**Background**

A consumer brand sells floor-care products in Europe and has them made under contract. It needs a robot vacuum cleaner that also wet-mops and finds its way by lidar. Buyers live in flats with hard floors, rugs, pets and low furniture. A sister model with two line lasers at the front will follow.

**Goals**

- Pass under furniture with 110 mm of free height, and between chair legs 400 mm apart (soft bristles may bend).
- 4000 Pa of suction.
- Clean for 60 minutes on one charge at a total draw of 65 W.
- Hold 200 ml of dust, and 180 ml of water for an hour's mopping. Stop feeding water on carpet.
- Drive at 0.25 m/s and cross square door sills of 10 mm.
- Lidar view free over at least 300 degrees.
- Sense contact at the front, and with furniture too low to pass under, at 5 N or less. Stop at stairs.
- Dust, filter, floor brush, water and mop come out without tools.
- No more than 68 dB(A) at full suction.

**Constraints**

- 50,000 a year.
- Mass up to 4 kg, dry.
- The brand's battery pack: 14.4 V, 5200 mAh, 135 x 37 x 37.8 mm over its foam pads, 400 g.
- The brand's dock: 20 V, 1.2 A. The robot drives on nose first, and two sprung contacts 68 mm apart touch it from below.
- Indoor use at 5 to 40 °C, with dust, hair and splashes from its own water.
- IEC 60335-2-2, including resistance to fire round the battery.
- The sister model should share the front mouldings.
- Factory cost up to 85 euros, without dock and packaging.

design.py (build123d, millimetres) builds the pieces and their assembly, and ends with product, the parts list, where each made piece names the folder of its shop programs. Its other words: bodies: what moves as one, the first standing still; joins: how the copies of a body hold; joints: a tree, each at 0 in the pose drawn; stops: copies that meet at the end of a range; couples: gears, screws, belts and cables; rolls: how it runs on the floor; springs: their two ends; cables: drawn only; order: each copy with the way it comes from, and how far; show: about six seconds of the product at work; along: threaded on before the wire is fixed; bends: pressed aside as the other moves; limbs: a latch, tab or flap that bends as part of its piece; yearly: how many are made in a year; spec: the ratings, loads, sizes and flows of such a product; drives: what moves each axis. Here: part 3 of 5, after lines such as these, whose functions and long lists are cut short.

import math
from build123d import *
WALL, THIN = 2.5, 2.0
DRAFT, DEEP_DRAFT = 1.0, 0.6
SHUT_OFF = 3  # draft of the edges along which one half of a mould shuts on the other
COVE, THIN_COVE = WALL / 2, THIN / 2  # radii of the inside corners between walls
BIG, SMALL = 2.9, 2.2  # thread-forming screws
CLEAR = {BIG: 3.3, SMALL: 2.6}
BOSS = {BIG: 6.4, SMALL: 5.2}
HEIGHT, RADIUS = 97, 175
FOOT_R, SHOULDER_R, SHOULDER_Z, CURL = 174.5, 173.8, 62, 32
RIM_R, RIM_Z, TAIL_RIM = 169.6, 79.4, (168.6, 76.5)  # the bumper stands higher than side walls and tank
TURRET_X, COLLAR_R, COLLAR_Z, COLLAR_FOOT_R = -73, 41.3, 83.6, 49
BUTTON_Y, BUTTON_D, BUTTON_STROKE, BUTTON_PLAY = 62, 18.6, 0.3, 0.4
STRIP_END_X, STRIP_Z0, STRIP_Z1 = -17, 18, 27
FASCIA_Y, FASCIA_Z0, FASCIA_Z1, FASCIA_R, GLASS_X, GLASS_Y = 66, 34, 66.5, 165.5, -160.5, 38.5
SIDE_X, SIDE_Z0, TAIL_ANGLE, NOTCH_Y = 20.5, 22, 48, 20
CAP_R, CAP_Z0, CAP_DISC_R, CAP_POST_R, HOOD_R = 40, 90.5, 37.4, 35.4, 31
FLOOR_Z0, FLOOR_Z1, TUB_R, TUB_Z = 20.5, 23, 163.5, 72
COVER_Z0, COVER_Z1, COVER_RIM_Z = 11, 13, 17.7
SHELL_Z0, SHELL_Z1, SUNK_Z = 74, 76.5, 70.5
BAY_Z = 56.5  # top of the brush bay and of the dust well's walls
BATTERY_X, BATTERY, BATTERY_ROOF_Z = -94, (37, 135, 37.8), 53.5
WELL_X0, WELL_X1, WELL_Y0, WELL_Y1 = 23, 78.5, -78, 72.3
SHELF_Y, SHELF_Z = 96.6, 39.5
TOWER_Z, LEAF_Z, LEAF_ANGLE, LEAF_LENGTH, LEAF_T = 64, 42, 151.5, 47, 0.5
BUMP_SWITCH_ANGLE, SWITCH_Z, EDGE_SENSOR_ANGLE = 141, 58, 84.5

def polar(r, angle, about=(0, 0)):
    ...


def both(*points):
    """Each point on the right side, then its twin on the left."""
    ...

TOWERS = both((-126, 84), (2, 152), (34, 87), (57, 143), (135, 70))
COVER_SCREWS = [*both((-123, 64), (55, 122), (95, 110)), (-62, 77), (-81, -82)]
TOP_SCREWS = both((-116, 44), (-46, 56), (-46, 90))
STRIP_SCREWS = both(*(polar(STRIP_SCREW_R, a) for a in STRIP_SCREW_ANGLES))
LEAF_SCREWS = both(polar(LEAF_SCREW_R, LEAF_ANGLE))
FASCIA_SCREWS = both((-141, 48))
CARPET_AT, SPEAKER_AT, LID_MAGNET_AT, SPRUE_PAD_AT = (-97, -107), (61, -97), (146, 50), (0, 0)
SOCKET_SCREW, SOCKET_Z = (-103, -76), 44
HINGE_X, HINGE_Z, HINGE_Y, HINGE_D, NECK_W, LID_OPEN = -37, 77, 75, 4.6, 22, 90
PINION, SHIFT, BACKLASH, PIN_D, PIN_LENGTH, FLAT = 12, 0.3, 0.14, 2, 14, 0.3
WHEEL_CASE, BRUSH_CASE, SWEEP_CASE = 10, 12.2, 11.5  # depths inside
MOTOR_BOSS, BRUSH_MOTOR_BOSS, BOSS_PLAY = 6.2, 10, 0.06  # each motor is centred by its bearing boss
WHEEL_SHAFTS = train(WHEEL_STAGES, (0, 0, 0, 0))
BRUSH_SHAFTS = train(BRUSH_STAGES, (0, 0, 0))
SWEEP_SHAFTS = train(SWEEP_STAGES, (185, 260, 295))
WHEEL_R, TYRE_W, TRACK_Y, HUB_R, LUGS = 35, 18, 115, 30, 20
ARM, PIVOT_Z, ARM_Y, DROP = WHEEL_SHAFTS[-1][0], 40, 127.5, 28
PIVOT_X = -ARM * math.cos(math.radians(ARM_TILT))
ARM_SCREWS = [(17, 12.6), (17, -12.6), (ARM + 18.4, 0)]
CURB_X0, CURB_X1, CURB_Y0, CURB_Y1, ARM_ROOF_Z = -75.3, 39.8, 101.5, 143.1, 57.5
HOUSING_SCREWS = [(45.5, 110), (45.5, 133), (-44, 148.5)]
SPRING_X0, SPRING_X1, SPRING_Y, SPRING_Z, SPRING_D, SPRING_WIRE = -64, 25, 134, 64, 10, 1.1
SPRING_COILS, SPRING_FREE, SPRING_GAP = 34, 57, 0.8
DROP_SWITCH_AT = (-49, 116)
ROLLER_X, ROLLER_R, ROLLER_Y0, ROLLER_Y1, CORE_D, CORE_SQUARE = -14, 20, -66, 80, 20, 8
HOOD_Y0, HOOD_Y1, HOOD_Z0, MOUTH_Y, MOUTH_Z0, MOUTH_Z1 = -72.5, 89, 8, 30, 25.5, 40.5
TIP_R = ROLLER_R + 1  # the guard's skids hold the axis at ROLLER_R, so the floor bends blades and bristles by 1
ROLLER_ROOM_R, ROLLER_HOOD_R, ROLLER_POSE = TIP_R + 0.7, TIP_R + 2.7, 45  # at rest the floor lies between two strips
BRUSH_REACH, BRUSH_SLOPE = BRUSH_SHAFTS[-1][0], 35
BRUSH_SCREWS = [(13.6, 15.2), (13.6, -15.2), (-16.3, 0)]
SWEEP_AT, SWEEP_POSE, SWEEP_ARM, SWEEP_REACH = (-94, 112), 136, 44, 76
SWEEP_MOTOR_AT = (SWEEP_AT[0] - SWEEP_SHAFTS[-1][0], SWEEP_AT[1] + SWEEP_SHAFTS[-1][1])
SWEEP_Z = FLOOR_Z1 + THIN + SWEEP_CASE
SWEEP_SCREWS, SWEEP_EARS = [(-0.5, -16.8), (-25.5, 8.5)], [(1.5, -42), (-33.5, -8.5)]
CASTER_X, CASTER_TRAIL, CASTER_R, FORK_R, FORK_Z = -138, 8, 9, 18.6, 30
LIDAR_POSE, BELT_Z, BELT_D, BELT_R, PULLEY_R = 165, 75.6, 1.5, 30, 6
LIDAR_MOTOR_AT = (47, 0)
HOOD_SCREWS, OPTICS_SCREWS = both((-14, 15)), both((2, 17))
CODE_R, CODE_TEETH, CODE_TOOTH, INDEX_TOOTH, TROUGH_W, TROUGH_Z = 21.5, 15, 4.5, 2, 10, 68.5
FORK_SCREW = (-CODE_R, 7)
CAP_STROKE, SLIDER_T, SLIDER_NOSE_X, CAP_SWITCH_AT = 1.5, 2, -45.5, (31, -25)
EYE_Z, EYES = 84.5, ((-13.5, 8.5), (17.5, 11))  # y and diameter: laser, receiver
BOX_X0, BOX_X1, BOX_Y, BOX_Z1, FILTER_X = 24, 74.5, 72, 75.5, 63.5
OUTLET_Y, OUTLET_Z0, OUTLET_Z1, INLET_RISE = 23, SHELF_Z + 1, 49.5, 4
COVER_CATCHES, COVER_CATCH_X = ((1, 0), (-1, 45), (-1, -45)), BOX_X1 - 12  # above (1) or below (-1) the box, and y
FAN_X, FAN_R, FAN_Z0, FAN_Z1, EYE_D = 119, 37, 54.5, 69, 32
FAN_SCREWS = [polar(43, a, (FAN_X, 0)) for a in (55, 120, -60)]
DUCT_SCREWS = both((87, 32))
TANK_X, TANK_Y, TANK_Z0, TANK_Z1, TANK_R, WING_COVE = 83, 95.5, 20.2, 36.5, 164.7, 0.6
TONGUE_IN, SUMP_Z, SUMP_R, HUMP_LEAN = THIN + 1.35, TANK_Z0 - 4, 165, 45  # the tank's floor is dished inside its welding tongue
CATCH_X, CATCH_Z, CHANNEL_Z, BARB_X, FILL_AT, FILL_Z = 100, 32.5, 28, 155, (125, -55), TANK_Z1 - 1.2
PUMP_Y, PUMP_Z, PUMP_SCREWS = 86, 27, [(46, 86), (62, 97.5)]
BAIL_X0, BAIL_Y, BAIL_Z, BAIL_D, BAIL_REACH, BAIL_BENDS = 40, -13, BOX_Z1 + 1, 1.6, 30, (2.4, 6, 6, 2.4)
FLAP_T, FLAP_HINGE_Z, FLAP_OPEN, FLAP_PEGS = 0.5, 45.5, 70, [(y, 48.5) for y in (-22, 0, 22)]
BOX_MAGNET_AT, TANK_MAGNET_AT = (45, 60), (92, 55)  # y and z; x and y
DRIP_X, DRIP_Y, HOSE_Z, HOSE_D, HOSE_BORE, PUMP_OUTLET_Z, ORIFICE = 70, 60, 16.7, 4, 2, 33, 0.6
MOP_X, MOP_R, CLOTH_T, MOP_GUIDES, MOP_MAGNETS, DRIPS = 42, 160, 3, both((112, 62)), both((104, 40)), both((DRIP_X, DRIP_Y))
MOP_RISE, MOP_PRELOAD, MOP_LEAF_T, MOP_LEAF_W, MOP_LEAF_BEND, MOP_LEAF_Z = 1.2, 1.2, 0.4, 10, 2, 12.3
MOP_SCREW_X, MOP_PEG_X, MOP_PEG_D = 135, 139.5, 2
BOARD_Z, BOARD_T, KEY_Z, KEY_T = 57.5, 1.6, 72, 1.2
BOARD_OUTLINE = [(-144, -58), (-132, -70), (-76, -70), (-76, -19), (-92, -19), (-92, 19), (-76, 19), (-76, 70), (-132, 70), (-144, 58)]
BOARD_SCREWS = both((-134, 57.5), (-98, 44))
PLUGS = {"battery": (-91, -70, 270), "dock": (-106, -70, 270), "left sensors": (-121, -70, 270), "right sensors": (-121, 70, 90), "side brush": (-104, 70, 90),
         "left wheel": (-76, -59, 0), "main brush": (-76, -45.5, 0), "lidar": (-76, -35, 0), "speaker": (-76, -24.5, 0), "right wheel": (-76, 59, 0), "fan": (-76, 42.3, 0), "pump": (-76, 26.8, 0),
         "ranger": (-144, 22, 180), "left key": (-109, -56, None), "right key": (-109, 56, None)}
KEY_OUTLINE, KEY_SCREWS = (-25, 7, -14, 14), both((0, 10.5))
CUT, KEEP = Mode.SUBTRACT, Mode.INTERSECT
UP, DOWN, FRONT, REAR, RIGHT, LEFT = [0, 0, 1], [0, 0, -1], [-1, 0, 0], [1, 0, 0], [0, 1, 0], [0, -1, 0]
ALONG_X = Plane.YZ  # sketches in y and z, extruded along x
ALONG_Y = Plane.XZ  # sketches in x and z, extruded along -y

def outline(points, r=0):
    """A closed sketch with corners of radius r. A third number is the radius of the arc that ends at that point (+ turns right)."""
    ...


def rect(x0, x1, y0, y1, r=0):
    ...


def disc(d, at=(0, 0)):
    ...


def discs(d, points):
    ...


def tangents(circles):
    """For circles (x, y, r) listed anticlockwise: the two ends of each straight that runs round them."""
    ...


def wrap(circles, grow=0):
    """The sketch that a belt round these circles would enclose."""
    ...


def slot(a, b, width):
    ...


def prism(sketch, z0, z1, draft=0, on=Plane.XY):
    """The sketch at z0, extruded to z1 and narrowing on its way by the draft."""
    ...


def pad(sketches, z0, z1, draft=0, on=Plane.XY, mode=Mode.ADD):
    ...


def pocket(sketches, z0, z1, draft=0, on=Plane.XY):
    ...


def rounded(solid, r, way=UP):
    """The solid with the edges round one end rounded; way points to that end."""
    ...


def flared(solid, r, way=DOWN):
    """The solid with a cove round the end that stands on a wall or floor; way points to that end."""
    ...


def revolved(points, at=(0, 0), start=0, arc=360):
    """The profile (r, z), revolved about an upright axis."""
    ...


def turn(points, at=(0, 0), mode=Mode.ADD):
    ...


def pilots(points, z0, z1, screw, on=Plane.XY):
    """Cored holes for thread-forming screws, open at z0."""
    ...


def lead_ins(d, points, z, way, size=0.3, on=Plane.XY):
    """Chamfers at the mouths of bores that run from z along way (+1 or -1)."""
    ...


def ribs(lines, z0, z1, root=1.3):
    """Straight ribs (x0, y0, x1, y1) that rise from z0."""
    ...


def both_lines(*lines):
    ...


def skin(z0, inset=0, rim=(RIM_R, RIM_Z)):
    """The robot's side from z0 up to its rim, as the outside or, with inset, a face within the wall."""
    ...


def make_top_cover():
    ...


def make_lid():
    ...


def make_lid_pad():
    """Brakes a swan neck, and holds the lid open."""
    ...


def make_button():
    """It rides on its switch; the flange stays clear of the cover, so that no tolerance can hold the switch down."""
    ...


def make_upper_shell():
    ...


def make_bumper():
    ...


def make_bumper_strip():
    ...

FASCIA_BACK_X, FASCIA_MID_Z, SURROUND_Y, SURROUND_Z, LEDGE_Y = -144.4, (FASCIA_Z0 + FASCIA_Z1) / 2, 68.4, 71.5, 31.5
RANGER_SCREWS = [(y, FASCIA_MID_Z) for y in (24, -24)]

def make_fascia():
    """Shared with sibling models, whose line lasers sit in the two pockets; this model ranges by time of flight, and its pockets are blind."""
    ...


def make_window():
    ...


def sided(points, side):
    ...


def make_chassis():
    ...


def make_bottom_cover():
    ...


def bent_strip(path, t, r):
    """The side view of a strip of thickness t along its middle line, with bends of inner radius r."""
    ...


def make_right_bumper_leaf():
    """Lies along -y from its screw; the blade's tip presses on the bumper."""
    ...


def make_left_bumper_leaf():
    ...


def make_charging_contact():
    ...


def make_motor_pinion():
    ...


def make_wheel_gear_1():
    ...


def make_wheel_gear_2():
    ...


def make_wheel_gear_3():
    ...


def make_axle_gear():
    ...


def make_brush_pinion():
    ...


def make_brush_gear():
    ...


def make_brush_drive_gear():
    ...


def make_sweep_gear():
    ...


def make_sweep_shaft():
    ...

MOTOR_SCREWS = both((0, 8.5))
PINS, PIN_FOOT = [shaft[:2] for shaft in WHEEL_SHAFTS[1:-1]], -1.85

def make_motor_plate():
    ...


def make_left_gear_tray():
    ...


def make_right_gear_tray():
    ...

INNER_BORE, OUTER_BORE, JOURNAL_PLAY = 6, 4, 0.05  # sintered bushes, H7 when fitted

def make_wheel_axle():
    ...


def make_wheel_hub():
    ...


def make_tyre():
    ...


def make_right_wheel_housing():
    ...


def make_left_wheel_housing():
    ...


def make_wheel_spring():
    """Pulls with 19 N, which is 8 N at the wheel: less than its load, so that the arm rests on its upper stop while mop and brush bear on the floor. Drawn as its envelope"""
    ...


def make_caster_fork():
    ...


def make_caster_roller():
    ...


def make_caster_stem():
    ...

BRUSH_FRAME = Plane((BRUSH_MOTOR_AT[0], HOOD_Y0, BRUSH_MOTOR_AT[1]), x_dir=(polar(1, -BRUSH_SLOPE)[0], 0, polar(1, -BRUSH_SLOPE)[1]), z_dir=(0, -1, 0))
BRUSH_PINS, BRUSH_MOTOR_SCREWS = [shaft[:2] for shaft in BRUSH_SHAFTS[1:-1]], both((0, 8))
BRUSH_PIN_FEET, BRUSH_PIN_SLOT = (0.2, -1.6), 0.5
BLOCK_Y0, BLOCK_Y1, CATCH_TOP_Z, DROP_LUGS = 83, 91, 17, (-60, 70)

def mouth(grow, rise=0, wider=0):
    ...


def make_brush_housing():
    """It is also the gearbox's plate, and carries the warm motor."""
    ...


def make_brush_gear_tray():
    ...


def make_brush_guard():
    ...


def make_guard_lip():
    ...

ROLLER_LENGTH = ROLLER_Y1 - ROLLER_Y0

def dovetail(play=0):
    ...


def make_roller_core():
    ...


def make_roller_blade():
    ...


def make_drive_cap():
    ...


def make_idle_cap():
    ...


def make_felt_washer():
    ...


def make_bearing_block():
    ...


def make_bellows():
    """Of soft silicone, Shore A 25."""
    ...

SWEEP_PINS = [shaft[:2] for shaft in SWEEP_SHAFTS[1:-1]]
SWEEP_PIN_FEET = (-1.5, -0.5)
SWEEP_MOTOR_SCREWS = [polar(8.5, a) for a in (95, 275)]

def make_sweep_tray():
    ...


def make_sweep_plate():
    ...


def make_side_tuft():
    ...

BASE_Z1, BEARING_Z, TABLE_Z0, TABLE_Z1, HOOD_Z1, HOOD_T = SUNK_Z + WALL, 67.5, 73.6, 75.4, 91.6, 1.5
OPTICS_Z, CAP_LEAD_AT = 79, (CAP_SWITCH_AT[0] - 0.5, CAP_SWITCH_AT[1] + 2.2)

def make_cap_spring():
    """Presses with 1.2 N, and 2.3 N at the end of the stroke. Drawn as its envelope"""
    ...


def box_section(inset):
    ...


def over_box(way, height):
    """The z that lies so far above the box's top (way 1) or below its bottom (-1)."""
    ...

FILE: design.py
def make_dust_box():
    y = -BOX_Y
    latch = [(y + 1, 27), (y + 1, 29.5), (y - 1.6, 30.5), (y - 3.2, BAY_Z - 6), (y - 3.7, BOX_Z1 + 3), (y - 5.7, BOX_Z1 + 3), (y - 5.7, BAY_Z - 0.4), (y - 7.3, BAY_Z - 0.4), (y - 7.3, BAY_Z - 1.1), (y - 5.7, BAY_Z - 5), (y - 4.5, 29), (y - 2.8, 27)]
    with BuildPart() as box:
        add(rounded(prism(box_section(0), BOX_X1, BOX_X0, DEEP_DRAFT, ALONG_X), THIN_COVE + THIN, FRONT))  # its round edge leads it over the bellows' rim
        # A sprung latch at the left end, and a fin to pinch it against
        pad(outline(latch), BOX_X1, BOX_X1 - 16, DEEP_DRAFT, ALONG_X)
        pad(rect(y + 22, y + 24, BOX_Z1 - 1, BOX_Z1 + 3), BOX_X1, BOX_X1 - 16, DEEP_DRAFT, ALONG_X)
        # Ridges for the cover's catches
        pad([rect(at - 4.5, at + 4.5, over_box(way, -1), over_box(way, 1.1)) for way, at in COVER_CATCHES], BOX_X1, COVER_CATCH_X + 0.25, DEEP_DRAFT, ALONG_X)
        pocket(box_section(1.6), BOX_X1, FILTER_X, DEEP_DRAFT, ALONG_X)
        add(rounded(prism(box_section(2.5), FILTER_X, BOX_X0 + THIN, DEEP_DRAFT, ALONG_X), THIN_COVE, FRONT), mode=CUT)
        pocket(mouth(0, INLET_RISE), BOX_X0, BOX_X0 + THIN, on=ALONG_X)
        # Pegs for the inlet flap, the cup of the magnet that tells the robot that it is in, and the bail's knuckle
        pad(discs(2.5, FLAP_PEGS), BOX_X0 + THIN, BOX_X0 + THIN + 2, DRAFT, ALONG_X)
        pad(disc(9.4, BOX_MAGNET_AT), BOX_X0 + THIN, BOX_X0 + 4.8, DRAFT, ALONG_X)
        pocket(disc(6.1, BOX_MAGNET_AT), BOX_X0, BOX_X0 + 3, on=ALONG_X)
        pad(rect(BAIL_Y - 2.4, BAIL_Y + 2.4, BOX_Z1 - 1.2, BAIL_Z + 2.4, 0.6), BOX_X1, BAIL_X0, DEEP_DRAFT, ALONG_X)
        for x, way in ((BAIL_X0, 1), (BOX_X1, -1)):
            pocket(disc(BAIL_D + 0.25, (BAIL_Y, BAIL_Z)), x, x + way * 5, on=ALONG_X)
    return box.part


BAIL_PATH = [(x, y, BAIL_Z) for x, y in ((BAIL_X0 + 4.5, BAIL_Y), (BAIL_X0 - 3, BAIL_Y), (BAIL_X0 - 3, BAIL_Y - BAIL_REACH), (BOX_X1 + 3, BAIL_Y - BAIL_REACH), (BOX_X1 + 3, BAIL_Y), (BOX_X1 - 4.5, BAIL_Y))]


def make_box_bail():
    """The dust box's handle: its ends spring into the knuckle, and it lies flat under the lid."""
    with BuildPart() as bail:
        with BuildLine() as path:
            FilletPolyline(*BAIL_PATH, radius=BAIL_BENDS)
        with BuildSketch(Plane(BAIL_PATH[0], z_dir=(-1, 0, 0))):
            Circle(BAIL_D / 2)
        sweep(path=path.wire())
    return bail.part


FLAP_FACE = ALONG_X.offset(BOX_X0 + THIN)


def make_inlet_flap():
    """Hangs over the inlet inside the box. The air stream lifts it, and it falls shut when the fan stops."""
    with BuildPart() as flap:
        pad(rect(-MOUTH_Y - 3, MOUTH_Y + 3, MOUTH_Z0 + INLET_RISE - 2.5, FLAP_HINGE_Z + 6.5, 2), 0, FLAP_T, on=FLAP_FACE)
        pocket(discs(2.5, FLAP_PEGS), 0, FLAP_T, on=FLAP_FACE)
    return flap.part


def outlet(grow):
    return rect(-OUTLET_Y - grow, OUTLET_Y + grow, OUTLET_Z0 - grow, OUTLET_Z1 + grow, 2)


def catch_window(way, y):
    """The room under a catch of the box's cover, open to the cover's back."""
    back = BOX_X1 + THIN
    blade = prism(rect(y - 5.4, y + 5.4, over_box(way, -0.55), over_box(way, 4)), back, COVER_CATCH_X, SHUT_OFF, ALONG_X)
    return blade & prism(rect(y - 8, y + 8, over_box(way, -4), over_box(way, 1.45)), back, COVER_CATCH_X, DEEP_DRAFT, ALONG_X)


def make_dust_box_cover():
    with BuildPart() as cover:
        pad(box_section(0), BOX_X1 + THIN, BOX_X1, DRAFT, ALONG_X)
        pad(box_section(1.75), BOX_X1, BOX_X1 - 1.7, DEEP_DRAFT, ALONG_X)
        pocket(box_section(2.95), BOX_X1, BOX_X1 - 1.7, -DRAFT, ALONG_X)
        # Its ribs lie along the air's way to the outlet
        pad([rect(side * 30, side * 62, z - 0.6, z + 0.6) for side in (1, -1) for z in (43, 56)], BOX_X1, BOX_X1 - 1.7, DRAFT, ALONG_X)
        # Three catches; lifting the upper one opens the box
        for way, y in COVER_CATCHES:
            pad(rect(y - 8, y + 8, over_box(way, -0.5), over_box(way, 2.6)), BOX_X1 + THIN, BOX_X1, DEEP_DRAFT, ALONG_X)
            pad(rect(y - 8, y + 8, over_box(way, 1.15), over_box(way, 2.6)), BOX_X1 + THIN, COVER_CATCH_X - 4, DEEP_DRAFT, ALONG_X)
            pad(outline([(COVER_CATCH_X - u, over_box(way, h)) for u, h in ((0, 0.25), (0, 1.6), (3.6, 1.6), (0.8, 0.25))]), -y - 4.5, -y + 4.5, on=ALONG_Y)
            add(catch_window(way, y), mode=CUT)
        pocket(outlet(0), BOX_X1, BOX_X1 + THIN, on=ALONG_X)
    return cover.part


SEAL_T, SEAL_W, FAN_SEAL_Z = 3, 5, FAN_Z0 - 2.7


def make_outlet_seal():
    with BuildPart() as seal:
        pad(outlet(SEAL_W) - outlet(0), 0, SEAL_T)
    return seal.part


def make_filter_seal():
    """Between cover and filter frame."""
    with BuildPart() as seal:
        pad(box_section(3.1) - box_section(6.8), 0, SEAL_T)
    return seal.part


def make_duct_seal():
    """Between the duct's rim and the chassis."""
    with BuildPart() as seal:
        pad(slot((0, 0), (FAN_X, 0), 2 * (OUTLET_Y + SEAL_W)) - slot((0, 0), (FAN_X, 0), 2 * OUTLET_Y), 0, 1.5)
        pad(rect(WELL_X1, 200, -50, 50), 0, 1.5, mode=KEEP)
    return seal.part


def duct_plan(inset):
    r = OUTLET_Y + THIN - inset
    return outline([(WELL_X1 - 3 * inset, -r), (FAN_X, -r), (FAN_X + r, 0, -r), (FAN_X, r, -r), (WELL_X1 - 3 * inset, r)])


def duct_room():
    return rounded(prism(duct_plan(THIN), OUTLET_Z0, OUTLET_Z1, SHUT_OFF), THIN_COVE)


def make_fan_duct():
    with BuildPart() as duct:
        pad(duct_plan(0), OUTLET_Z0, OUTLET_Z1 + THIN, DRAFT)
        pad(rect(WELL_X1, WELL_X1 + 2.3, -30, 30), OUTLET_Z0, BAY_Z, DEEP_DRAFT)
        fillet(duct.edges(Select.NEW).filter_by_position(Axis.X, WELL_X1 + 2, WELL_X1 + 3).filter_by_position(Axis.Z, OUTLET_Z0 + 1, BAY_Z), THIN_COVE)
        pad([slot((x, y), (x, y / 2), 6.4) for x, y in DUCT_SCREWS], OUTLET_Z1, OUTLET_Z1 + THIN)
        add(duct_room(), mode=CUT)
        pad(disc(EYE_D + 15, (FAN_X, 0)), OUTLET_Z1 + THIN, FAN_SEAL_Z)
        pocket([disc(EYE_D, (FAN_X, 0)), *discs(CLEAR[SMALL], DUCT_SCREWS)], OUTLET_Z1, FAN_SEAL_Z)
    return duct.part


def make_fan_seal():
    with BuildPart() as seal:
        pad(disc(EYE_D + 14) - disc(EYE_D + 2), 0, 4)
    return seal.part


def make_silencer():
    with BuildPart() as foam:
        pad(rect(WELL_X1 + 3, 105.5, -97, -53.5, 3), 0, 12)
    return foam.part


def tail_plan(inset):
    """The tank's share of the robot's side, left and right of its catch."""
    edge = [polar(inset, TAIL_ANGLE - 90, polar(r, TAIL_ANGLE - 0.1)) for r in (140, 200)]
    return [outline(sided([(120, NOTCH_Y + inset), (200, NOTCH_Y + inset), *edge[::-1]], side)) for side in (1, -1)]


def tank_body(inset):
    """A flat tray under the fan, and two hollow wings that close the robot's tail."""
    skin_ = skin(TANK_Z0, inset, TAIL_RIM)
    top = [skin_[2], (TANK_R + 0.5, TAIL_RIM[1])] if not inset else [(TAIL_RIM[0] + 0.4, TAIL_RIM[1] - 4.5, -CURL), (TANK_R + inset + 0.6, TAIL_RIM[1] - 4.5)]
    ring = revolved([(TANK_R + inset - 0.1, TANK_Z0), *skin_[:2], *top], start=180)
    tray = prism(rect(TANK_X + inset, 200, inset - TANK_Y, TANK_Y - inset, 6 - inset), TANK_Z0, TANK_Z1 - inset, DRAFT)
    channel = prism(rect(CATCH_X - 6 - inset, 210, -NOTCH_Y - inset, NOTCH_Y + inset, 2 + inset), CHANNEL_Z - inset, HEIGHT, -DRAFT)
    sill = revolved([(FOOT_R - 8, TANK_Z0), *skin_[:2], (FOOT_R - 8, SHOULDER_Z)], start=-10, arc=20) & prism(rect(0, 200, -25, 25), TANK_Z0, CHANNEL_Z - inset)
    tray = (tray - rounded(channel, THIN_COVE + inset, DOWN)).solid()
    wings = [(ring & prism(plan, TANK_Z0, HEIGHT, DEEP_DRAFT)).solid() for plan in tail_plan(inset)]
    if inset <= THIN:
        tray = rounded(tray, THIN_COVE + THIN - inset)
    if inset == THIN:
        wings = [wing.fillet(WING_COVE, [edge for edge in wing.edges() if edge.center().Z > TANK_Z0 + 1 and abs(edge.center().Z - SHOULDER_Z) > 0.1]) for wing in wings]
    tray &= prism(disc(2 * (FOOT_R - 4.5 - inset)), TANK_Z0, HEIGHT, DRAFT)
    return tray.fuse(sill, *wings)


def sump(grow):
    """The dish in the tank's floor or, grown by a wall, its outside."""
    inset, r = TONGUE_IN + 0.1 - grow, SUMP_R + grow
    x, y = TANK_X + inset, TANK_Y - inset
    end = math.sqrt(r * r - y * y)
    plan = outline([(end, y, -r), (x, y), (x, -y), (end, -y)], 6 - inset)
    return rounded(prism(plan, TANK_Z0 - grow, SUMP_Z - grow, DRAFT), THIN_COVE + 0.75 * grow, DOWN)


def humps(wall):
    """The room that the dish leaves for the mop's cups and screw heads, seen at its top, or the wall over it."""
    grow = 2 * wall * math.tan(math.radians(45 - HUMP_LEAN / 2))
    return discs(14 + grow, MOP_GUIDES) + [slot(at, (MOP_PEG_X, at[1]), 5 + grow) for at in MOP_SCREWS]


CATCH_SCREWS, RISER_X, RISER_Y = both((CATCH_X, 10)), TANK_X + 8, PUMP_Y - 6.5


def make_tank():
    with BuildPart() as tank:
        add(tank_body(0))
        # Coves at the roots of the wings
        r = TANK_R + 0.1
        cove = [(r - THIN_COVE, TANK_Z1, THIN_COVE), (r + 1, TANK_Z1), (r, TANK_Z1 + THIN_COVE)]
        add([revolved(cove, start=start, arc=25) for start in (8.5, -33.5)])
        add(tank_body(THIN), mode=CUT)
        # Bosses for the catch and the filler
        pad(discs(BOSS[SMALL], CATCH_SCREWS), CHANNEL_Z, CATCH_Z - 1, DRAFT)
        pad(discs(BOSS[SMALL], CATCH_SCREWS), CHANNEL_Z - THIN, CATCH_Z - 9.5, DRAFT)
        pilots(CATCH_SCREWS, CATCH_Z - 1, CATCH_Z - 8, SMALL)
        filler = FILL_AT, (FILL_AT[0] + 8, FILL_AT[1])
        pad(slot(*filler, 25), TANK_Z1 - THIN, FILL_Z - THIN, DRAFT)
        pocket(slot(*filler, 21), TANK_Z1, FILL_Z, DRAFT)
        pocket(disc(14, FILL_AT), FILL_Z - THIN, FILL_Z)
        pad(disc(9.4, TANK_MAGNET_AT), TANK_Z1 - THIN, TANK_Z1 - 4.8, DRAFT)  # its magnet tells the robot that tank and mop are on
        pocket(disc(6.1, TANK_MAGNET_AT), TANK_Z1, TANK_Z1 - 3)
        # A riser round the outlet, open only at the floor, lets the pump empty the tank
        for inset, z0, z1, root in ((1.4, TANK_Z1 - THIN, TANK_Z0 + 0.2, 1.6), (TONGUE_IN + 0.9, TANK_Z0 + 0.2, SUMP_Z + 0.8, 1.2)):  # its foot stands in the dish
            ribs([(TANK_X + inset, RISER_Y, RISER_X, RISER_Y), (RISER_X, RISER_Y, RISER_X, TANK_Y - inset)], z0, z1, root)
        pocket(disc(7, (PUMP_Y, PUMP_Z)), TANK_X - 1, TANK_X + 3, on=ALONG_X)
    return tank.part


def make_tank_floor():
    z0 = TANK_Z0 - THIN
    with BuildPart() as floor:
        pad(rect(TANK_X, 200, -TANK_Y - 7, TANK_Y + 7, 4), z0, TANK_Z0)
        pad([plan - disc(2 * TANK_R) for plan in tail_plan(0)], z0, TANK_Z0)
        pad(disc(2 * FOOT_R - 1), z0, TANK_Z0, mode=KEEP)
        # Its dish reaches down between the mop's parts
        add(flared(sump(THIN), THIN_COVE, UP))
        add(sump(0), mode=CUT)
        add([flared(prism(top, TANK_Z0, SUMP_Z, -HUMP_LEAN), THIN_COVE) for top in humps(THIN)])
        add([rounded(prism(top, z0, SUMP_Z - THIN, -HUMP_LEAN), THIN_COVE) for top in humps(0)], mode=CUT)
        # A tongue locates it for welding
        tongue = (tank_body(THIN + 0.15) - tank_body(TONGUE_IN)) & prism(disc(2 * RADIUS) - rect(0, RISER_X + 2, RISER_Y - 2, 110), TANK_Z0, TANK_Z0 + 1.5)
        extrude(tongue.faces().group_by(Axis.Z)[-1], 1.5, (0, 0, -1))
        # Magnets hold the mop's leaves, and two pins guide its plate
        pad(discs(9.4, MOP_MAGNETS), SUMP_Z, MOP_MAGNET_Z + 3 + THIN, DRAFT)
        pocket(discs(6.1, MOP_MAGNETS), MOP_MAGNET_Z, MOP_MAGNET_Z + 3)
        pad(discs(9.4, MOP_GUIDES), z0, COVER_Z0, DEEP_DRAFT)
        pocket(discs(6.4, MOP_GUIDES), COVER_Z0, z0, DEEP_DRAFT)
    return floor.part


CATCH_TOP = 71


def make_tank_catch():
    z0, z1 = CATCH_Z - 1, CATCH_Z + 2
    with BuildPart() as catch:
        # The button goes on with the robot's side; pressed down, it bends the leaf and frees the barb
        button = revolved([(SHOULDER_R - 3.3, z0), *skin(z0)[:2], (SHOULDER_R - 1.6, CATCH_TOP, -CURL), (SHOULDER_R - 2.9, CATCH_TOP)], start=-10, arc=20)
        add(button & prism(rect(0, 200, 0.6 - NOTCH_Y, NOTCH_Y - 0.6), z0, HEIGHT, DEEP_DRAFT))
        pad(rect(CATCH_X - 4, FOOT_R - 2.5, -18, 18, 1), z0, z1)
        pad(outline([(BARB_X - 8, z1), (BARB_X, z1), (BARB_X, SHELF_Z - 0.7), (BARB_X - 1, SHELF_Z - 0.7)]), -3, 3, on=ALONG_Y)
        pocket(discs(CLEAR[SMALL], CATCH_SCREWS), z0, z1)
    return catch.part


def make_tank_plug():
    """Its pinhole lets air in as the pump draws water."""
    with BuildPart() as plug:
        turn([(0.25, 1.2), (10, 1.2), (10, 0), (7.3, 0), (7.3, -2.1), (7.7, -2.5), (6.6, -4.5), (5, -4.5), (5, -0.3), (0.25, -0.3)])
    return plug.part


def mop_plan(inset=0):
    r, x = MOP_R - inset, MOP_X + inset
    y = math.sqrt(r * r - x * x)
    return outline([(x, -y), (x, y, -r)], 12 - inset)


def mop_field(inset=0):
    """The middle of the mop, within the band of tape."""
    return rect(MOP_X + 20 + inset, 200, -200, 200) & disc(2 * (MOP_R - 20 - inset))


MOP_Z, MOP_MAGNET_Z = CLOTH_T + 1.6, SUMP_Z - THIN
MOP_SCREWS = [(MOP_SCREW_X, y) for _, y in MOP_MAGNETS]


def make_mop_plate():
    """Floats under the tank on two leaves."""
    floor, top = CLOTH_T + THIN, TANK_Z0 - THIN - MOP_RISE
    with BuildPart() as plate:
        pad(mop_plan(), MOP_Z, MOP_Z + 5, -DRAFT)
        pocket(mop_plan(THIN), MOP_Z + THIN, MOP_Z + 5, -DRAFT)
        # Its middle is dished down by the tapes' thickness, and presses the cloth there too
        pad(mop_field(0.5), MOP_Z, CLOTH_T)
        pocket(mop_field(0.5 + THIN), MOP_Z + THIN, floor)
        # Cups slide on the tank's pins and take the cloth's drag
        pad(discs(13.2, MOP_GUIDES), floor, top - 0.4, DEEP_DRAFT)
        pocket(discs(9.9, MOP_GUIDES), top - 0.4, floor, DEEP_DRAFT)
        lead_ins(9.9, MOP_GUIDES, top - 0.4, -1, 0.5)
        # Seats of the leaves, each with a peg against turning
        pad([slot(at, (MOP_PEG_X, at[1]), BOSS[SMALL]) for at in MOP_SCREWS], floor, MOP_LEAF_Z, DEEP_DRAFT)
        pad([disc(MOP_PEG_D - 0.1, (MOP_PEG_X, y)) for _, y in MOP_SCREWS], MOP_LEAF_Z, MOP_LEAF_Z + 1.2)
        pilots(MOP_SCREWS, MOP_LEAF_Z, MOP_LEAF_Z - 6.6, SMALL)
        # Props that end its rise under the tank, and funnels under the drips
        pad([rect(x - 8, x + 8, y - 0.8, y + 0.8) for x, y in both((105, 28), (145, 22))], floor, SUMP_Z - THIN - MOP_RISE, DEEP_DRAFT)
        ribs([(56, -140, 56, 140), (88, -128, 88, 128), (124, -94, 124, 94), *both_lines((56, 10, 154, 10), (56, 80, 132, 80), (56, 112, 106, 112))], floor, MOP_Z + 5)
        pad(discs(12, DRIPS), floor, MOP_Z + 5, DRAFT)
        pocket(discs(9, DRIPS), MOP_Z + 5, floor, DRAFT)
        pocket(discs(4, DRIPS), CLOTH_T, floor)
    return plate.part


# Its middle line from the root to the tip, which clings to a magnet of the tank
MOP_LEAF_PATH = [(MOP_PEG_X + 2.5, MOP_LEAF_Z + MOP_LEAF_T / 2), (MOP_SCREW_X - 3.5, MOP_LEAF_Z + MOP_LEAF_T / 2),
                 (MOP_MAGNETS[0][0] + 5.5, MOP_MAGNET_Z - MOP_LEAF_T / 2), (MOP_MAGNETS[0][0] - 4, MOP_MAGNET_Z - MOP_LEAF_T / 2)]


def make_mop_leaf():
    """The floor bends it by MOP_PRELOAD, about 1.3 N; off the floor the mop hangs on it."""
    with BuildPart() as leaf:
        pad(bent_strip(MOP_LEAF_PATH, MOP_LEAF_T, MOP_LEAF_BEND), -MOP_LEAF_W / 2, MOP_LEAF_W / 2, on=ALONG_Y)
        pocket([disc(CLEAR[SMALL], (MOP_SCREW_X, 0)), disc(MOP_PEG_D, (MOP_PEG_X, 0))], MOP_LEAF_Z, MOP_LEAF_Z + 1)
    return leaf.part


def make_mop_cloth():
    with BuildPart() as cloth:
        pad(mop_plan(-1), 0, CLOTH_T)
    return cloth.part


# ================================================================ Boards
def make_main_board():
    with BuildPart() as board:
        pad(outline(BOARD_OUTLINE, 1.5), 0, BOARD_T)
        pocket(discs(2.7, BOARD_SCREWS), 0, BOARD_T)
        pocket([disc(2.4, (PLUGS["battery"][0] + side * 2.35, PLUGS["battery"][1] + 4.7)) for side in (1, -1)], 0, BOARD_T)  # pegs of the Micro-Fit socket
    return board.part


def make_key_board():
    with BuildPart() as board:
        pad(rect(*KEY_OUTLINE, 1.5), 0, KEY_T)
        pocket(discs(2.7, KEY_SCREWS), 0, KEY_T)
    return board.part


# ================================================================ Bought parts, inside
def pan_screw(d, length, head, high, point=0):
    with BuildPart() as screw:
        tip = [(d / 10, -length), (d / 2, point - length)] if point else [(d / 2 - 0.3, -length), (d / 2, 0.3 - length)]
        turn([(0, -length), *tip, (d / 2, 0), (head / 2, 0), (head / 2, high * 0.5), (head * 0.32, high), (0, high)])
        pocket([rect(-head * 0.24, head * 0.24, -0.3, 0.3), rect(-0.3, 0.3, -head * 0.24, head * 0.24)], high, high * 0.35)
    return screw.part


def make_screw():
    return pan_screw(BIG, 9.5, 5.5, 2.4, 2.3)


def make_small_screw():
    return pan_screw(SMALL, 6.5, 4.2, 1.8, 1.75)


def make_case_screw():
    return pan_screw(SMALL, 9.5, 4.2, 1.8, 1.75)


def make_strip_screw():
    return pan_screw(SMALL, 16, 4.2, 1.8, 1.75)


def make_motor_screw():
    return pan_screw(2.5, 5, 5, 2.1)


def make_lidar_motor_screw():
    return pan_screw(2, 4, 4, 1.6)


def ring(outside, bore, high):
    with BuildPart() as part:
        pad(disc(outside) - disc(bore) if bore else disc(outside), 0, high)
    return part.part


def dowel(d, length):
    with BuildPart() as pin:
        turn([(0, 0), (d / 2 - 0.2, 0), (d / 2, 0.2), (d / 2, length - 0.2), (d / 2 - 0.2, length), (0, length)])
    return pin.part


def make_stem_clip():
    with BuildPart() as clip:
        Torus(2.7, 0.3, major_angle=310, align=None)
    return clip.part

def motor_can(d, length, boss, shaft, screws, thread, encoder=False, socket=False):
    """A brushed motor: its face at z = 0, the can toward -z."""
    with BuildPart() as can:
        turn([(shaft / 2 + 0.02, 1.5), (boss / 2, 1.5), (boss / 2, 0), (d / 2 - 0.8, 0), (d / 2, -0.8, 0.8), (d / 2, -length), (shaft / 2 + 0.02, -length)])
        pocket(discs(thread, screws), 0, -3.5)
        if encoder:
            pad(disc(d - 2.4) - disc(shaft + 1), -length, -length - 1.6)
            pad([rect(-5, 5, 6, 10), rect(-5, 5, -10, -6)], -length - 1.6, -length - 4.6)  # Hall sensors and plug
        if socket:
            pad(rect(-3, 3, 6, 10.5), -length, -length - 5)
    return can.part


def motor_rotor(shaft, length, out, encoder=False):
    with BuildPart() as rotor:
        pad(disc(shaft), out, -length - 4.4 * encoder)
        pocket(rect(shaft / 2 - FLAT, shaft, -shaft, shaft), 1.8, out)
        if encoder:
            pad(disc(9), -length - 2.2, -length - 4.4)  # eight-pole magnet
    return rotor.part


def tapped(points, d, pitch):
    return [{"male": False, "d": d, "pitch": pitch, "from": [x, y, 0], "to": [x, y, -3.5]} for x, y in points]


def make_battery():
    width, length, high = BATTERY
    with BuildPart() as pack:
        # Eight 18650 cells in a sleeve, with two foam pads
        pad(rect(-width / 2, width / 2, 0, high - 1, 9), -length / 2, length / 2, on=ALONG_Y)
        pad([rect(-9, 9, y - 10, y + 10) for y in (-50, 50)], high - 1, high)
        pad(rect(-3, 7, -length / 2 - 5, -length / 2), SOCKET_Z - COVER_Z1 - 14, SOCKET_Z - COVER_Z1 - 6)  # its four-way plug
    return pack.part


def make_battery_socket():
    """The pack plugs into it as it is pushed up into its bay."""
    x, y = BATTERY_X + 2, -BATTERY[1] / 2
    with BuildPart() as socket:
        pad(rect(x - 5.6, x + 5.6, y - 5.7, y - 0.3), SOCKET_Z - 6, SOCKET_Z + 7)
        pad(slot((x, y - 7.2), SOCKET_SCREW, 5.6), SOCKET_Z, SOCKET_Z + THIN)
        pocket(disc(CLEAR[SMALL], SOCKET_SCREW), SOCKET_Z, SOCKET_Z + THIN)
    return socket.part


def make_blower():
    nozzle = -FAN_R, -FAN_R + 23
    with BuildPart() as blower:
        pad([disc(2 * FAN_R), rect(nozzle[0], nozzle[1], -56, 0)], FAN_Z0, FAN_Z1)
        pad([slot((x - FAN_X, y), (0, 0), 8) for x, y in FAN_SCREWS], FAN_Z0, FAN_Z0 + THIN)
        pocket([disc(2 * FAN_R - 7, (-2, 0)), rect(nozzle[0] + 1.5, nozzle[1] - 1.5, -56, 0)], FAN_Z0 + THIN, FAN_Z1 - 1.5)
        pad([disc(34), rect(-6, 6, 0, 23)], FAN_Z1, FAN_Z1 + 4.5)  # brushless motor, its driver and plug
        pocket([disc(EYE_D), *[disc(CLEAR[BIG], (x - FAN_X, y)) for x, y in FAN_SCREWS]], FAN_Z0, FAN_Z0 + THIN)
        pocket(disc(3.04), FAN_Z1 - 2, FAN_Z1 + 3.5)
    return blower.part


def make_impeller():
    low, high = FAN_Z0 + 2.6, FAN_Z1 - 2.1
    with BuildPart() as impeller:
        turn([(0, low + 2), (3, low + 2), (13, high - 1, 14), (29, high - 1), (29, high), (1.5, high), (1.5, FAN_Z1 + 3.4), (0, FAN_Z1 + 3.4)])
        pad(disc(58) - disc(EYE_D), low, low + 0.8)
        pad([outline([polar(16.5, a), (*polar(28.8, a - 42), 24), polar(28.8, a - 39), (*polar(16.5, a + 4), -24)]) for a in range(0, 360, 40)], low, high - 0.5)
    return impeller.part


def make_pump():
    with BuildPart() as pump:
        pad(rect(64, 76, PUMP_Y - 7, PUMP_Y + 7, 2), FLOOR_Z1, FLOOR_Z1 + 14)
        pad(disc(13.6, (PUMP_Y, FLOOR_Z1 + 7)), 50, 64, on=ALONG_X)
        pad([slot(PUMP_SCREWS[0], (54, PUMP_Y), 5.6), slot(PUMP_SCREWS[1], (PUMP_SCREWS[1][0], PUMP_Y + 4), 5.6)], PUMP_Z + 3, PUMP_Z + 4.5)
        pad(disc(4, (PUMP_Y, PUMP_Z)), 76, TANK_X + 3, on=ALONG_X)  # the inlet needs no hose: it plugs into the tank's valve
        pocket(disc(2.2, (PUMP_Y, PUMP_Z)), 72, TANK_X + 3, on=ALONG_X)
        pocket(discs(CLEAR[SMALL], PUMP_SCREWS), PUMP_Z + 3, PUMP_Z + 4.5)
        pad(disc(HOSE_BORE + 0.3, (DRIP_X, PUMP_OUTLET_Z)), -PUMP_Y, -PUMP_Y - 13, on=ALONG_Y)
        pocket(disc(6, (DRIP_X, PUMP_Y)), FLOOR_Z1 + 2, FLOOR_Z1 + 12)
        pocket(disc(1.4, (DRIP_X, PUMP_OUTLET_Z)), -PUMP_Y, -PUMP_Y - 13, on=ALONG_Y)
    return pump.part


def drip_nozzle(barbs):
    """Its stud is pressed into the chassis, and its orifice meters the water over a funnel of the mop."""
    with BuildPart() as nozzle:
        turn([(0, COVER_Z0 + 0.2), (2, COVER_Z0 + 0.2), (2, COVER_Z1 + 0.5), (3, COVER_Z1 + 0.5), (3, FLOOR_Z0), (1.54, FLOOR_Z0), (1.54, FLOOR_Z1 - 0.6), (1.2, FLOOR_Z1 - 0.2), (0, FLOOR_Z1 - 0.2)])
        for way in barbs:
            pad(disc(HOSE_BORE + 0.3, (0, HOSE_Z)), 0, -way * 8.5, on=ALONG_Y)
        for way in barbs:
            pocket(disc(1.4, (0, HOSE_Z)), 0, -way * 8.5, on=ALONG_Y)
        pocket(disc(2), HOSE_Z + 1, COVER_Z0 + 1.2)
        pocket(disc(ORIFICE), COVER_Z0, HOSE_Z)
    return nozzle.part


def make_pump_hose():
    """From the pump's outlet round the edge of the floor to the first nozzle."""
    start, loop_y = (PUMP_Y + 7.3, PUMP_OUTLET_Z), PUMP_Y + 16
    with BuildPart() as hose:
        with BuildLine(ALONG_X.offset(DRIP_X)) as path:
            lead = Line(start, (loop_y, PUMP_OUTLET_Z))
            TangentArc(lead @ 1, (loop_y, HOSE_Z), tangent=lead % 1)
            Line((loop_y, HOSE_Z), (DRIP_Y + 3.3, HOSE_Z))
        with BuildSketch(Plane((DRIP_X, *start), z_dir=(0, 1, 0))):
            Circle(HOSE_D / 2)
            Circle(HOSE_BORE / 2, mode=CUT)
        sweep(path=path.wire())
    return hose.part


def make_tank_valve():
    with BuildPart() as valve:
        turn([(1.75, 0), (2.8, -1), (4.5, -1), (4.5, 0), (3.7, 0), (3.7, 2.2), (4.1, 2.2), (3.3, 3.6), (1.75, 3.6)])
    return valve.part


def make_filter():
    folds, x0, x1 = 10, FILTER_X + 0.7, BOX_X1 - 3.2
    step = (BOX_Z1 - FLOOR_Z1 - 13) / folds / 2
    pleats = [((x0, x1)[k % 2], FLOOR_Z1 + 6.5 + k * step) for k in range(2 * folds + 1)]
    with BuildPart() as cartridge:
        pad(box_section(1.9) - box_section(7), FILTER_X, BOX_X1 - 2, on=ALONG_X)
        # The pleats lie across, and lead the air to the middle
        pad(outline([(x - 0.6, z) for x, z in pleats] + [(x + 0.6, z) for x, z in pleats[::-1]]), 6.5 - BOX_Y, BOX_Y - 6.5, on=ALONG_Y)
        pad(box_section(6), FILTER_X, FILTER_X + 0.2, on=ALONG_X)  # the mesh that keeps hair off the pleats
        pad(rect(-10, 10, BOX_Z1 - 8.5, BOX_Z1 - 7.3), FILTER_X, BOX_X1 - 0.3, on=ALONG_X)  # pull tab
    return cartridge.part


def make_bristle_strip():
    with BuildPart() as strip:
        pad(outline(dovetail(0.1)), 0, ROLLER_LENGTH)
        pad([disc(1.8, (0, z)) for z in range(3, ROLLER_LENGTH, 5)], CORE_D / 2, TIP_R, -4, ALONG_X)
    return strip.part


def make_cliff_sensor():
    with BuildPart() as sensor:
        pad(rect(-8, 8, -3.5, 3.5), 16, 30)
        pad(rect(-6, 6, -5, 5), FLOOR_Z1, FLOOR_Z1 + 1.5)
        for side in (1, -1):  # two snap arms
            pad(outline([(side * 7.9, FLOOR_Z0 - 0.05), (side * 8.55, FLOOR_Z0 - 0.05), (side * 7.9, FLOOR_Z0 - 2.2)]), -2.5, 2.5, on=ALONG_Y)
            pocket(rect(side * 6.2, side * 7.1, -4, 4), 16, 28)
        pocket(discs(4, [(-3, 0), (3, 0)]), 16, 17.5)
    return sensor.part


def make_carpet_sensor():
    with BuildPart() as sensor:
        pad(disc(15.9), COVER_Z1 + 1, FLOOR_Z1 + 5)
        pad(disc(19), FLOOR_Z1 + 5, FLOOR_Z1 + 6)
    return sensor.part


def wall_clip(neck, flange, inside):
    """A sensor's body that slides into a notch of the chassis wall, along x from the robot's middle."""
    with BuildPart() as body:
        pad([rect(inside, TUB_R - 3.1, -flange / 2, flange / 2), rect(TUB_R - 4, TUB_R, -neck / 2, neck / 2), rect(TUB_R - 0.3, TUB_R + 0.5, -flange / 2, flange / 2)], SWITCH_Z, TUB_Z)
    return body.part


def switch_lever(path, z0, z1, t=0.3):
    """A strip whose root sits in the switch's body."""
    with BuildPart() as lever:
        pad([slot(a, b, t) for a, b in zip(path, path[1:])], z0, z1)
    return lever.part


def bump_lever():
    return switch_lever([(TUB_R - 5, 5.5), (TUB_R + 1.2, 5.5), (TUB_R + 7.2, -10)], SWITCH_Z + 0.8, SWITCH_Z + 4)


def make_bump_switch():
    with BuildPart() as switch:
        add(wall_clip(12.8, 17, TUB_R - 9))
        add(bump_lever(), mode=CUT)
    return switch.part


def drop_switch(side):
    x, y = DROP_SWITCH_AT[0], side * DROP_SWITCH_AT[1]
    with BuildPart() as switch:
        pad(rect(x - 3, x + 3, y - 6, y + 6), ARM_ROOF_Z, ARM_ROOF_Z + 6.5)
        pad(slot((x, y), (x, y - side * 9), 5.6), ARM_ROOF_Z + 4.5, ARM_ROOF_Z + 6.1)
        pocket(disc(CLEAR[SMALL], (x, y - side * 9)), ARM_ROOF_Z, ARM_ROOF_Z + 7)
        add(drop_lever(side), mode=CUT)
    return switch.part


def drop_lever(side):
    x, y = DROP_SWITCH_AT
    return switch_lever(sided([(x + 2, y - 4.5), (x - 3.5, y - 4.5), (x - 7.7, y + 6)], side), ARM_ROOF_Z + 2.5, ARM_ROOF_Z + 5.8, 0.15)  # a leaf thin enough for its 3.3 of travel


CAP_PLUNGER = ALONG_X.location * Pos(CAP_SWITCH_AT[1] - 2.5, BASE_Z1 + 1.3, CAP_SWITCH_AT[0] - 6)


def make_cap_switch():
    x, y = CAP_SWITCH_AT
    with BuildPart() as switch:
        pad(rect(x - 2.5, x + 2.5, y - 4, y + 4), BASE_Z1, BASE_Z1 + 3.5)
        pocket(disc(1.7), 3.5, 7.5, on=Plane(CAP_PLUNGER))
    return switch.part


def make_light_fork():
    top = OPTICS_Z + 1.5
    with BuildPart() as fork:
        pad(rect(-CODE_R - 3.9, -CODE_R + 3.9, -2, 2), TROUGH_Z + 0.7, top + 1.5)
        pad(slot((-CODE_R, 1), FORK_SCREW, 5.6), top, top + 1.5)
        pocket(rect(-CODE_R - 1.3, -CODE_R + 1.3, -2, 2), TROUGH_Z, BASE_Z1 + 0.2)
        pocket(disc(CLEAR[SMALL], FORK_SCREW), top, top + 1.5)
    return fork.part


def make_ranger():
    with BuildPart() as ranger:
        pad(rect(-28, 28, FASCIA_MID_Z - 9, FASCIA_MID_Z + 9, 2), GLASS_X + 9, GLASS_X + 10.6, on=ALONG_X)
        pad(rect(-17, 17, FASCIA_MID_Z - 7, FASCIA_MID_Z + 7, 2), GLASS_X + 9, GLASS_X + 2, on=ALONG_X)
        pocket(discs(CLEAR[SMALL], RANGER_SCREWS), GLASS_X + 9, GLASS_X + 11, on=ALONG_X)
        pocket(discs(7, [(y, FASCIA_MID_Z) for y in (-10, 0, 10)]), GLASS_X + 2, GLASS_X + 3, on=ALONG_X)
    return ranger.part


def make_lidar_optics():
    z0 = OPTICS_Z + 1.5
    with BuildPart() as optics:
        pad(rect(6, 30, -23, 24) & disc(2 * HOOD_R - 5), z0, HOOD_Z1 - 2)
        pad([slot(at, (8, at[1]), 6) for at in OPTICS_SCREWS], z0, z0 + 1.5)
        pocket(discs(CLEAR[SMALL], OPTICS_SCREWS), z0, z0 + 1.5)
        pocket([disc(d / 2 - 0.2, (y, COLLAR_Z + 2.8)) for y, d in EYES], 17, HOOD_R, on=ALONG_X)
    return optics.part


def make_lidar_belt():
    ends = tangents([(0, 0, BELT_R), (*LIDAR_MOTOR_AT, PULLEY_R)])
    with BuildPart() as belt:
        with BuildSketch(Plane((*ends[0][0], 0), z_dir=(*polar(1, ends[0][2] + 90), 0))):
            Circle(BELT_D / 2)
        sweep(path=wrap([(0, 0, BELT_R), (*LIDAR_MOTOR_AT, PULLEY_R)]).outer_wire())
    return belt.part


def make_key_switch():
    with BuildPart() as switch:
        pad(rect(-3, 3, -3, 3), 0, 3.5)
        pocket(disc(3.5), 3.5, 1.5 - BUTTON_STROKE)
    return switch.part


def flat_part(sketch, thickness):
    with BuildPart() as part:
        pad(sketch, 0, thickness)
    return part.part


# ================================================================ Places
SIDES = (1, -1)  # right, left
HOME, FLIP = Location(), Rot(180, 0, 0)
TURRET = Pos(TURRET_X, 0, 0)
SPINNING = TURRET * Rot(0, 0, LIDAR_POSE)
BRUSH = BRUSH_FRAME.location
SWEEP = Pos(*SWEEP_MOTOR_AT, SWEEP_Z) * FLIP
CASTER = Pos(CASTER_X, 0, 0)
ARMS = [Plane((PIVOT_X, side * ARM_Y, PIVOT_Z), x_dir=(-PIVOT_X, 0, WHEEL_R - PIVOT_Z), z_dir=(0, side, 0)).location for side in SIDES]
WHEELS = [Plane((0, side * TRACK_Y, WHEEL_R), x_dir=(0, 0, -1), z_dir=(0, side, 0)).location for side in SIDES]
PRESENCE_SENSORS = [(WELL_X0 - 6, BOX_MAGNET_AT[0], BAY_Z), (*TANK_MAGNET_AT, SHELF_Z)]  # dust box, tank
KEYS = [Pos(TURRET_X, side * BUTTON_Y, KEY_Z) for side in SIDES]


def on_shaft(frame, shaft, z, flipped=False):
    x, y, angle = shaft
    return frame * Pos(x, y, z) * Rot(0, 0, angle) * (FLIP if flipped else HOME)


def heads_up(points, z, frame=HOME):
    return [frame * Pos(x, y, z) for x, y in points]


def heads_down(points, z, frame=HOME):
    return [frame * Pos(x, y, z) * FLIP for x, y in points]


ROLLER_SHAFT = (*BRUSH_SHAFTS[3][:2], BRUSH_SHAFTS[3][2] + ROLLER_POSE)
ROLLER = on_shaft(BRUSH, ROLLER_SHAFT, HOOD_Y0 - ROLLER_Y0, True)
SIDE_BRUSH = Pos(*SWEEP_AT, 0) * Rot(0, 0, SWEEP_POSE)
BLOCK = Plane((ROLLER_X, BLOCK_Y0, ROLLER_R), x_dir=(1, 0, 0), z_dir=(0, 1, 0)).location
CASTER_AXLE = Plane((CASTER_X + CASTER_TRAIL, 0, CASTER_R), x_dir=(1, 0, 0), z_dir=(0, 1, 0)).location

if __name__ == "__main__":
    screw, small_screw, case_screw, motor_screw, strip_screw = make_screw(), make_small_screw(), make_case_screw(), make_motor_screw(), make_strip_screw()
    gear_pin, magnet, pinion, button, key_board, key_switch, plunger = dowel(PIN_D, PIN_LENGTH), dowel(6, 3), make_motor_pinion(), make_button(), make_key_board(), make_key_switch(), ring(3.4, 0, 2.8)
    wheel_motor, wheel_rotor = motor_can(24.4, 30.8, MOTOR_BOSS, 2, MOTOR_SCREWS, 2.5, True), motor_rotor(2, 30.8, 7, True)
    motor_plate, gear_1, gear_2, gear_3, axle_gear = make_motor_plate(), make_wheel_gear_1(), make_wheel_gear_2(), make_wheel_gear_3(), make_axle_gear()
    axle, hub, tyre, spring, inner_bush, outer_bush = make_wheel_axle(), make_wheel_hub(), make_tyre(), make_wheel_spring(), ring(8.03, INNER_BORE, 8), ring(6.03, OUTER_BORE, 2.5)
    brush_gear, sweep_gear, blade, bristles, felt, tuft = make_brush_gear(), make_sweep_gear(), make_roller_blade(), make_bristle_strip(), make_felt_washer(), make_side_tuft()
    contact, cliff_sensor, fan_mount, lidar_motor_screw = make_charging_contact(), make_cliff_sensor(), ring(8, 3.3, 3), make_lidar_motor_screw()
    bump_switch, lever, cap_spring, mop_leaf = make_bump_switch(), bump_lever(), make_cap_spring(), make_mop_leaf()
    hall_switch, mop_tape = flat_part(rect(-3, 3, -5, 5), 3), flat_part(mop_plan(3) - mop_field(), 0.8)
    assembly = Compound(children=[
        HOME * make_chassis(),  # Chassis-1
        HOME * make_bottom_cover(),  # Bottom cover-1
        HOME * make_upper_shell(),  # Upper shell-1
        HOME * make_top_cover(),  # Top cover-1
        HOME * make_lid(),  # Lid-1
        *[ALONG_X.location * Pos(side * HINGE_Y, SHELL_Z1, HINGE_X + 16.8) * Rot(SHUT_OFF, 0, 0) * lid_pad for lid_pad in [make_lid_pad()] for side in SIDES],  # Lid pad
        *[Pos(*LID_MAGNET_AT, z) * magnet for z in (SHELL_Z1, SHELL_Z1 - 3)],  # Lid magnet
        *[place * screw for place in heads_down(TOWERS, TOWER_Z - THIN)],  # Shell screw
        *[place * screw for place in heads_down(COVER_SCREWS, FLOOR_Z0 - THIN)],  # Cover screw
        *[place * screw for place in heads_down(TOP_SCREWS, SUNK_Z - WALL)],  # Top screw
        # Bumper and front sensor
        HOME * make_bumper(),  # Bumper-1
        HOME * make_bumper_strip(),  # Bumper strip-1
        *[place * strip_screw for place in heads_down(STRIP_SCREWS, STRIP_Z0)],  # Strip screw
        Rot(0, 0, LEAF_ANGLE) * make_right_bumper_leaf(),  # Right bumper leaf-1
        Rot(0, 0, -LEAF_ANGLE) * make_left_bumper_leaf(),  # Left bumper leaf-1
        *[place * small_screw for place in heads_up(LEAF_SCREWS, LEAF_Z + LEAF_T)],  # Leaf screw
        *[Rot(0, 0, side * BUMP_SWITCH_ANGLE) * bump_switch for side in SIDES],  # Bumper switch
        *[Rot(0, 0, side * BUMP_SWITCH_ANGLE) * lever for side in SIDES],  # Bumper switch lever
        HOME * make_fascia(),  # Fascia-1
        HOME * make_window(),  # Window-1
        HOME * make_ranger(),  # Front sensor-1
        *[place * small_screw for place in heads_up(RANGER_SCREWS, GLASS_X + 10.6, ALONG_X.location)],  # Sensor screw
        *[place * screw for place in heads_up(FASCIA_SCREWS, FASCIA_Z0 + THIN)],  # Fascia screw
        # Drive wheels, right then left
        *[arm * motor_plate for arm in ARMS],  # Motor plate
        ARMS[0] * make_right_gear_tray(),  # Right gear tray-1
        ARMS[1] * make_left_gear_tray(),  # Left gear tray-1
        *[arm * Pos(0, 0, -WALL) * wheel_motor for arm in ARMS],  # Wheel motor
        *[arm * Pos(0, 0, -WALL) * wheel_rotor for arm in ARMS],  # Wheel rotor
        *[place * motor_screw for arm in ARMS for place in heads_up(MOTOR_SCREWS, 0, arm)],  # Wheel motor screw
        *[on_shaft(frame, (0, 0, 0), 0.3) * pinion for frame in (*ARMS, SWEEP)],  # Motor pinion
        *[on_shaft(arm, WHEEL_SHAFTS[1], 0.4) * gear_1 for arm in ARMS],  # First wheel gear
        *[on_shaft(arm, WHEEL_SHAFTS[2], WHEEL_CASE - 0.4, True) * gear_2 for arm in ARMS],  # Second wheel gear
        *[on_shaft(arm, WHEEL_SHAFTS[3], 0.4) * gear_3 for arm in ARMS],  # Third wheel gear
        *[on_shaft(arm, WHEEL_SHAFTS[4], WHEEL_CASE - 0.4, True) * axle_gear for arm in ARMS],  # Axle gear
        *[place * gear_pin for arm in ARMS for place in heads_up(PINS, PIN_FOOT, arm)],  # Wheel gear pin
        *[arm * Pos(ARM, 0, 0) * axle for arm in ARMS],  # Wheel axle
        *[arm * Pos(ARM, 0, -8) * inner_bush for arm in ARMS],  # Inner bush
        *[arm * Pos(ARM, 0, WHEEL_CASE) * outer_bush for arm in ARMS],  # Outer bush
        *[place * case_screw for arm in ARMS for place in heads_down(ARM_SCREWS, -WALL, arm)],  # Arm screw
        *[wheel * hub for wheel in WHEELS],  # Wheel hub
        *[wheel * tyre for wheel in WHEELS],  # Tyre
        HOME * make_right_wheel_housing(),  # Right wheel housing-1
        HOME * make_left_wheel_housing(),  # Left wheel housing-1
        *[place * screw for place in heads_up(both(*HOUSING_SCREWS), PIVOT_Z + WALL)],  # Housing screw
        *[Pos(SPRING_X0 + SPRING_GAP, side * SPRING_Y, SPRING_Z) * Rot(0, 90, 0) * Rot(0, 0, 90) * spring for side in SIDES],  # Wheel spring
        HOME * drop_switch(1),  # Right drop switch-1
        HOME * drop_lever(1),  # Right drop lever-1
        HOME * drop_switch(-1),  # Left drop switch-1
        HOME * drop_lever(-1),  # Left drop lever-1
        *[place * small_screw for place in heads_up(both((DROP_SWITCH_AT[0], DROP_SWITCH_AT[1] - 9)), ARM_ROOF_Z + 6.1)],  # Switch screw
        # Caster
        CASTER * make_caster_fork(),  # Caster fork-1
        CASTER * make_caster_stem(),  # Caster stem-1
        CASTER * Pos(0, 0, FORK_Z + 11.41) * make_stem_clip(),  # Stem clip-1
        CASTER_AXLE * make_caster_roller(),  # Caster roller-1
        CASTER_AXLE * Pos(0, 0, -12) * dowel(2.5, 24),  # Caster pin-1
        # Main brush
        HOME * make_brush_housing(),  # Brush housing-1
        BRUSH * make_brush_gear_tray(),  # Brush gear tray-1
        BRUSH * Pos(0, 0, -WALL) * motor_can(27.7, 38, BRUSH_MOTOR_BOSS, 2.3, BRUSH_MOTOR_SCREWS, 2.5, socket=True),  # Brush motor-1
        BRUSH * Pos(0, 0, -WALL) * motor_rotor(2.3, 38, 14.4),  # Brush rotor-1
        *[place * motor_screw for place in heads_up(BRUSH_MOTOR_SCREWS, 0, BRUSH)],  # Brush motor screw
        on_shaft(BRUSH, BRUSH_SHAFTS[0], 7.5) * make_brush_pinion(),  # Brush pinion-1
        *[on_shaft(BRUSH, shaft, z, True) * brush_gear for shaft, z in zip(BRUSH_SHAFTS[1:], (11.8, 7.8))],  # Brush gear
        BRUSH * Pos(BRUSH_REACH, 0, -WALL) * ring(12.04, 10, WALL),  # Drive bush-1
        on_shaft(BRUSH, ROLLER_SHAFT, 0) * make_brush_drive_gear(),  # Brush drive gear-1
        *[BRUSH * Pos(*pin, foot) * gear_pin for pin, foot in zip(BRUSH_PINS, BRUSH_PIN_FEET)],  # Brush gear pin
        *[place * case_screw for place in heads_down(BRUSH_SCREWS, -WALL, BRUSH)],  # Brush case screw
        HOME * make_bellows(),  # Bellows-1
        ROLLER * make_roller_core(),  # Roller core-1
        *[ROLLER * Rot(0, 0, a) * blade for a in (0, 180)],  # Roller blade
        *[ROLLER * Rot(0, 0, a) * bristles for a in (90, 270)],  # Bristle strip
        ROLLER * make_drive_cap(),  # Drive cap-1
        ROLLER * Pos(0, 0, ROLLER_LENGTH) * FLIP * make_idle_cap(),  # Idle cap-1
        *[ROLLER * Pos(0, 0, z) * felt for z in (-THIN - 1, ROLLER_LENGTH + THIN)],  # Felt washer
        ROLLER * Pos(0, 0, ROLLER_LENGTH - 6.5) * dowel(3, 16),  # Roller pin-1
        BLOCK * make_bearing_block(),  # Bearing block-1
        BLOCK * Pos(0, 0, 2) * ring(4.3, 3, 3),  # Roller bearing inner-1
        BLOCK * Pos(0, 0, 2) * ring(7, 4.4, 3),  # Roller bearing outer-1
        HOME * make_brush_guard(),  # Brush guard-1
        HOME * make_guard_lip(),  # Guard lip-1
        # Side brush
        SWEEP * make_sweep_tray(),  # Side gear tray-1
        SWEEP * make_sweep_plate(),  # Side motor plate-1
        SWEEP * Pos(0, 0, -WALL) * motor_can(24.4, 19, MOTOR_BOSS, 2, SWEEP_MOTOR_SCREWS, 2.5),  # Side motor-1
        SWEEP * Pos(0, 0, -WALL) * motor_rotor(2, 19, 7),  # Side rotor-1
        *[place * motor_screw for place in heads_up(SWEEP_MOTOR_SCREWS, 0, SWEEP)],  # Side motor screw
        *[on_shaft(SWEEP, shaft, z) * sweep_gear for shaft, z in zip(SWEEP_SHAFTS[1:], (0.4, 4.2))],  # Side gear
        on_shaft(SWEEP, SWEEP_SHAFTS[3], 0) * make_sweep_shaft(),  # Side brush shaft-1
        *[SWEEP * Pos(*pin, foot) * gear_pin for pin, foot in zip(SWEEP_PINS, SWEEP_PIN_FEET)],  # Side gear pin
        *[place * case_screw for place in heads_down(SWEEP_SCREWS, -WALL, SWEEP)],  # Side case screw
        *[place * screw for place in heads_down(SWEEP_EARS, -WALL, SWEEP)],  # Side drive screw
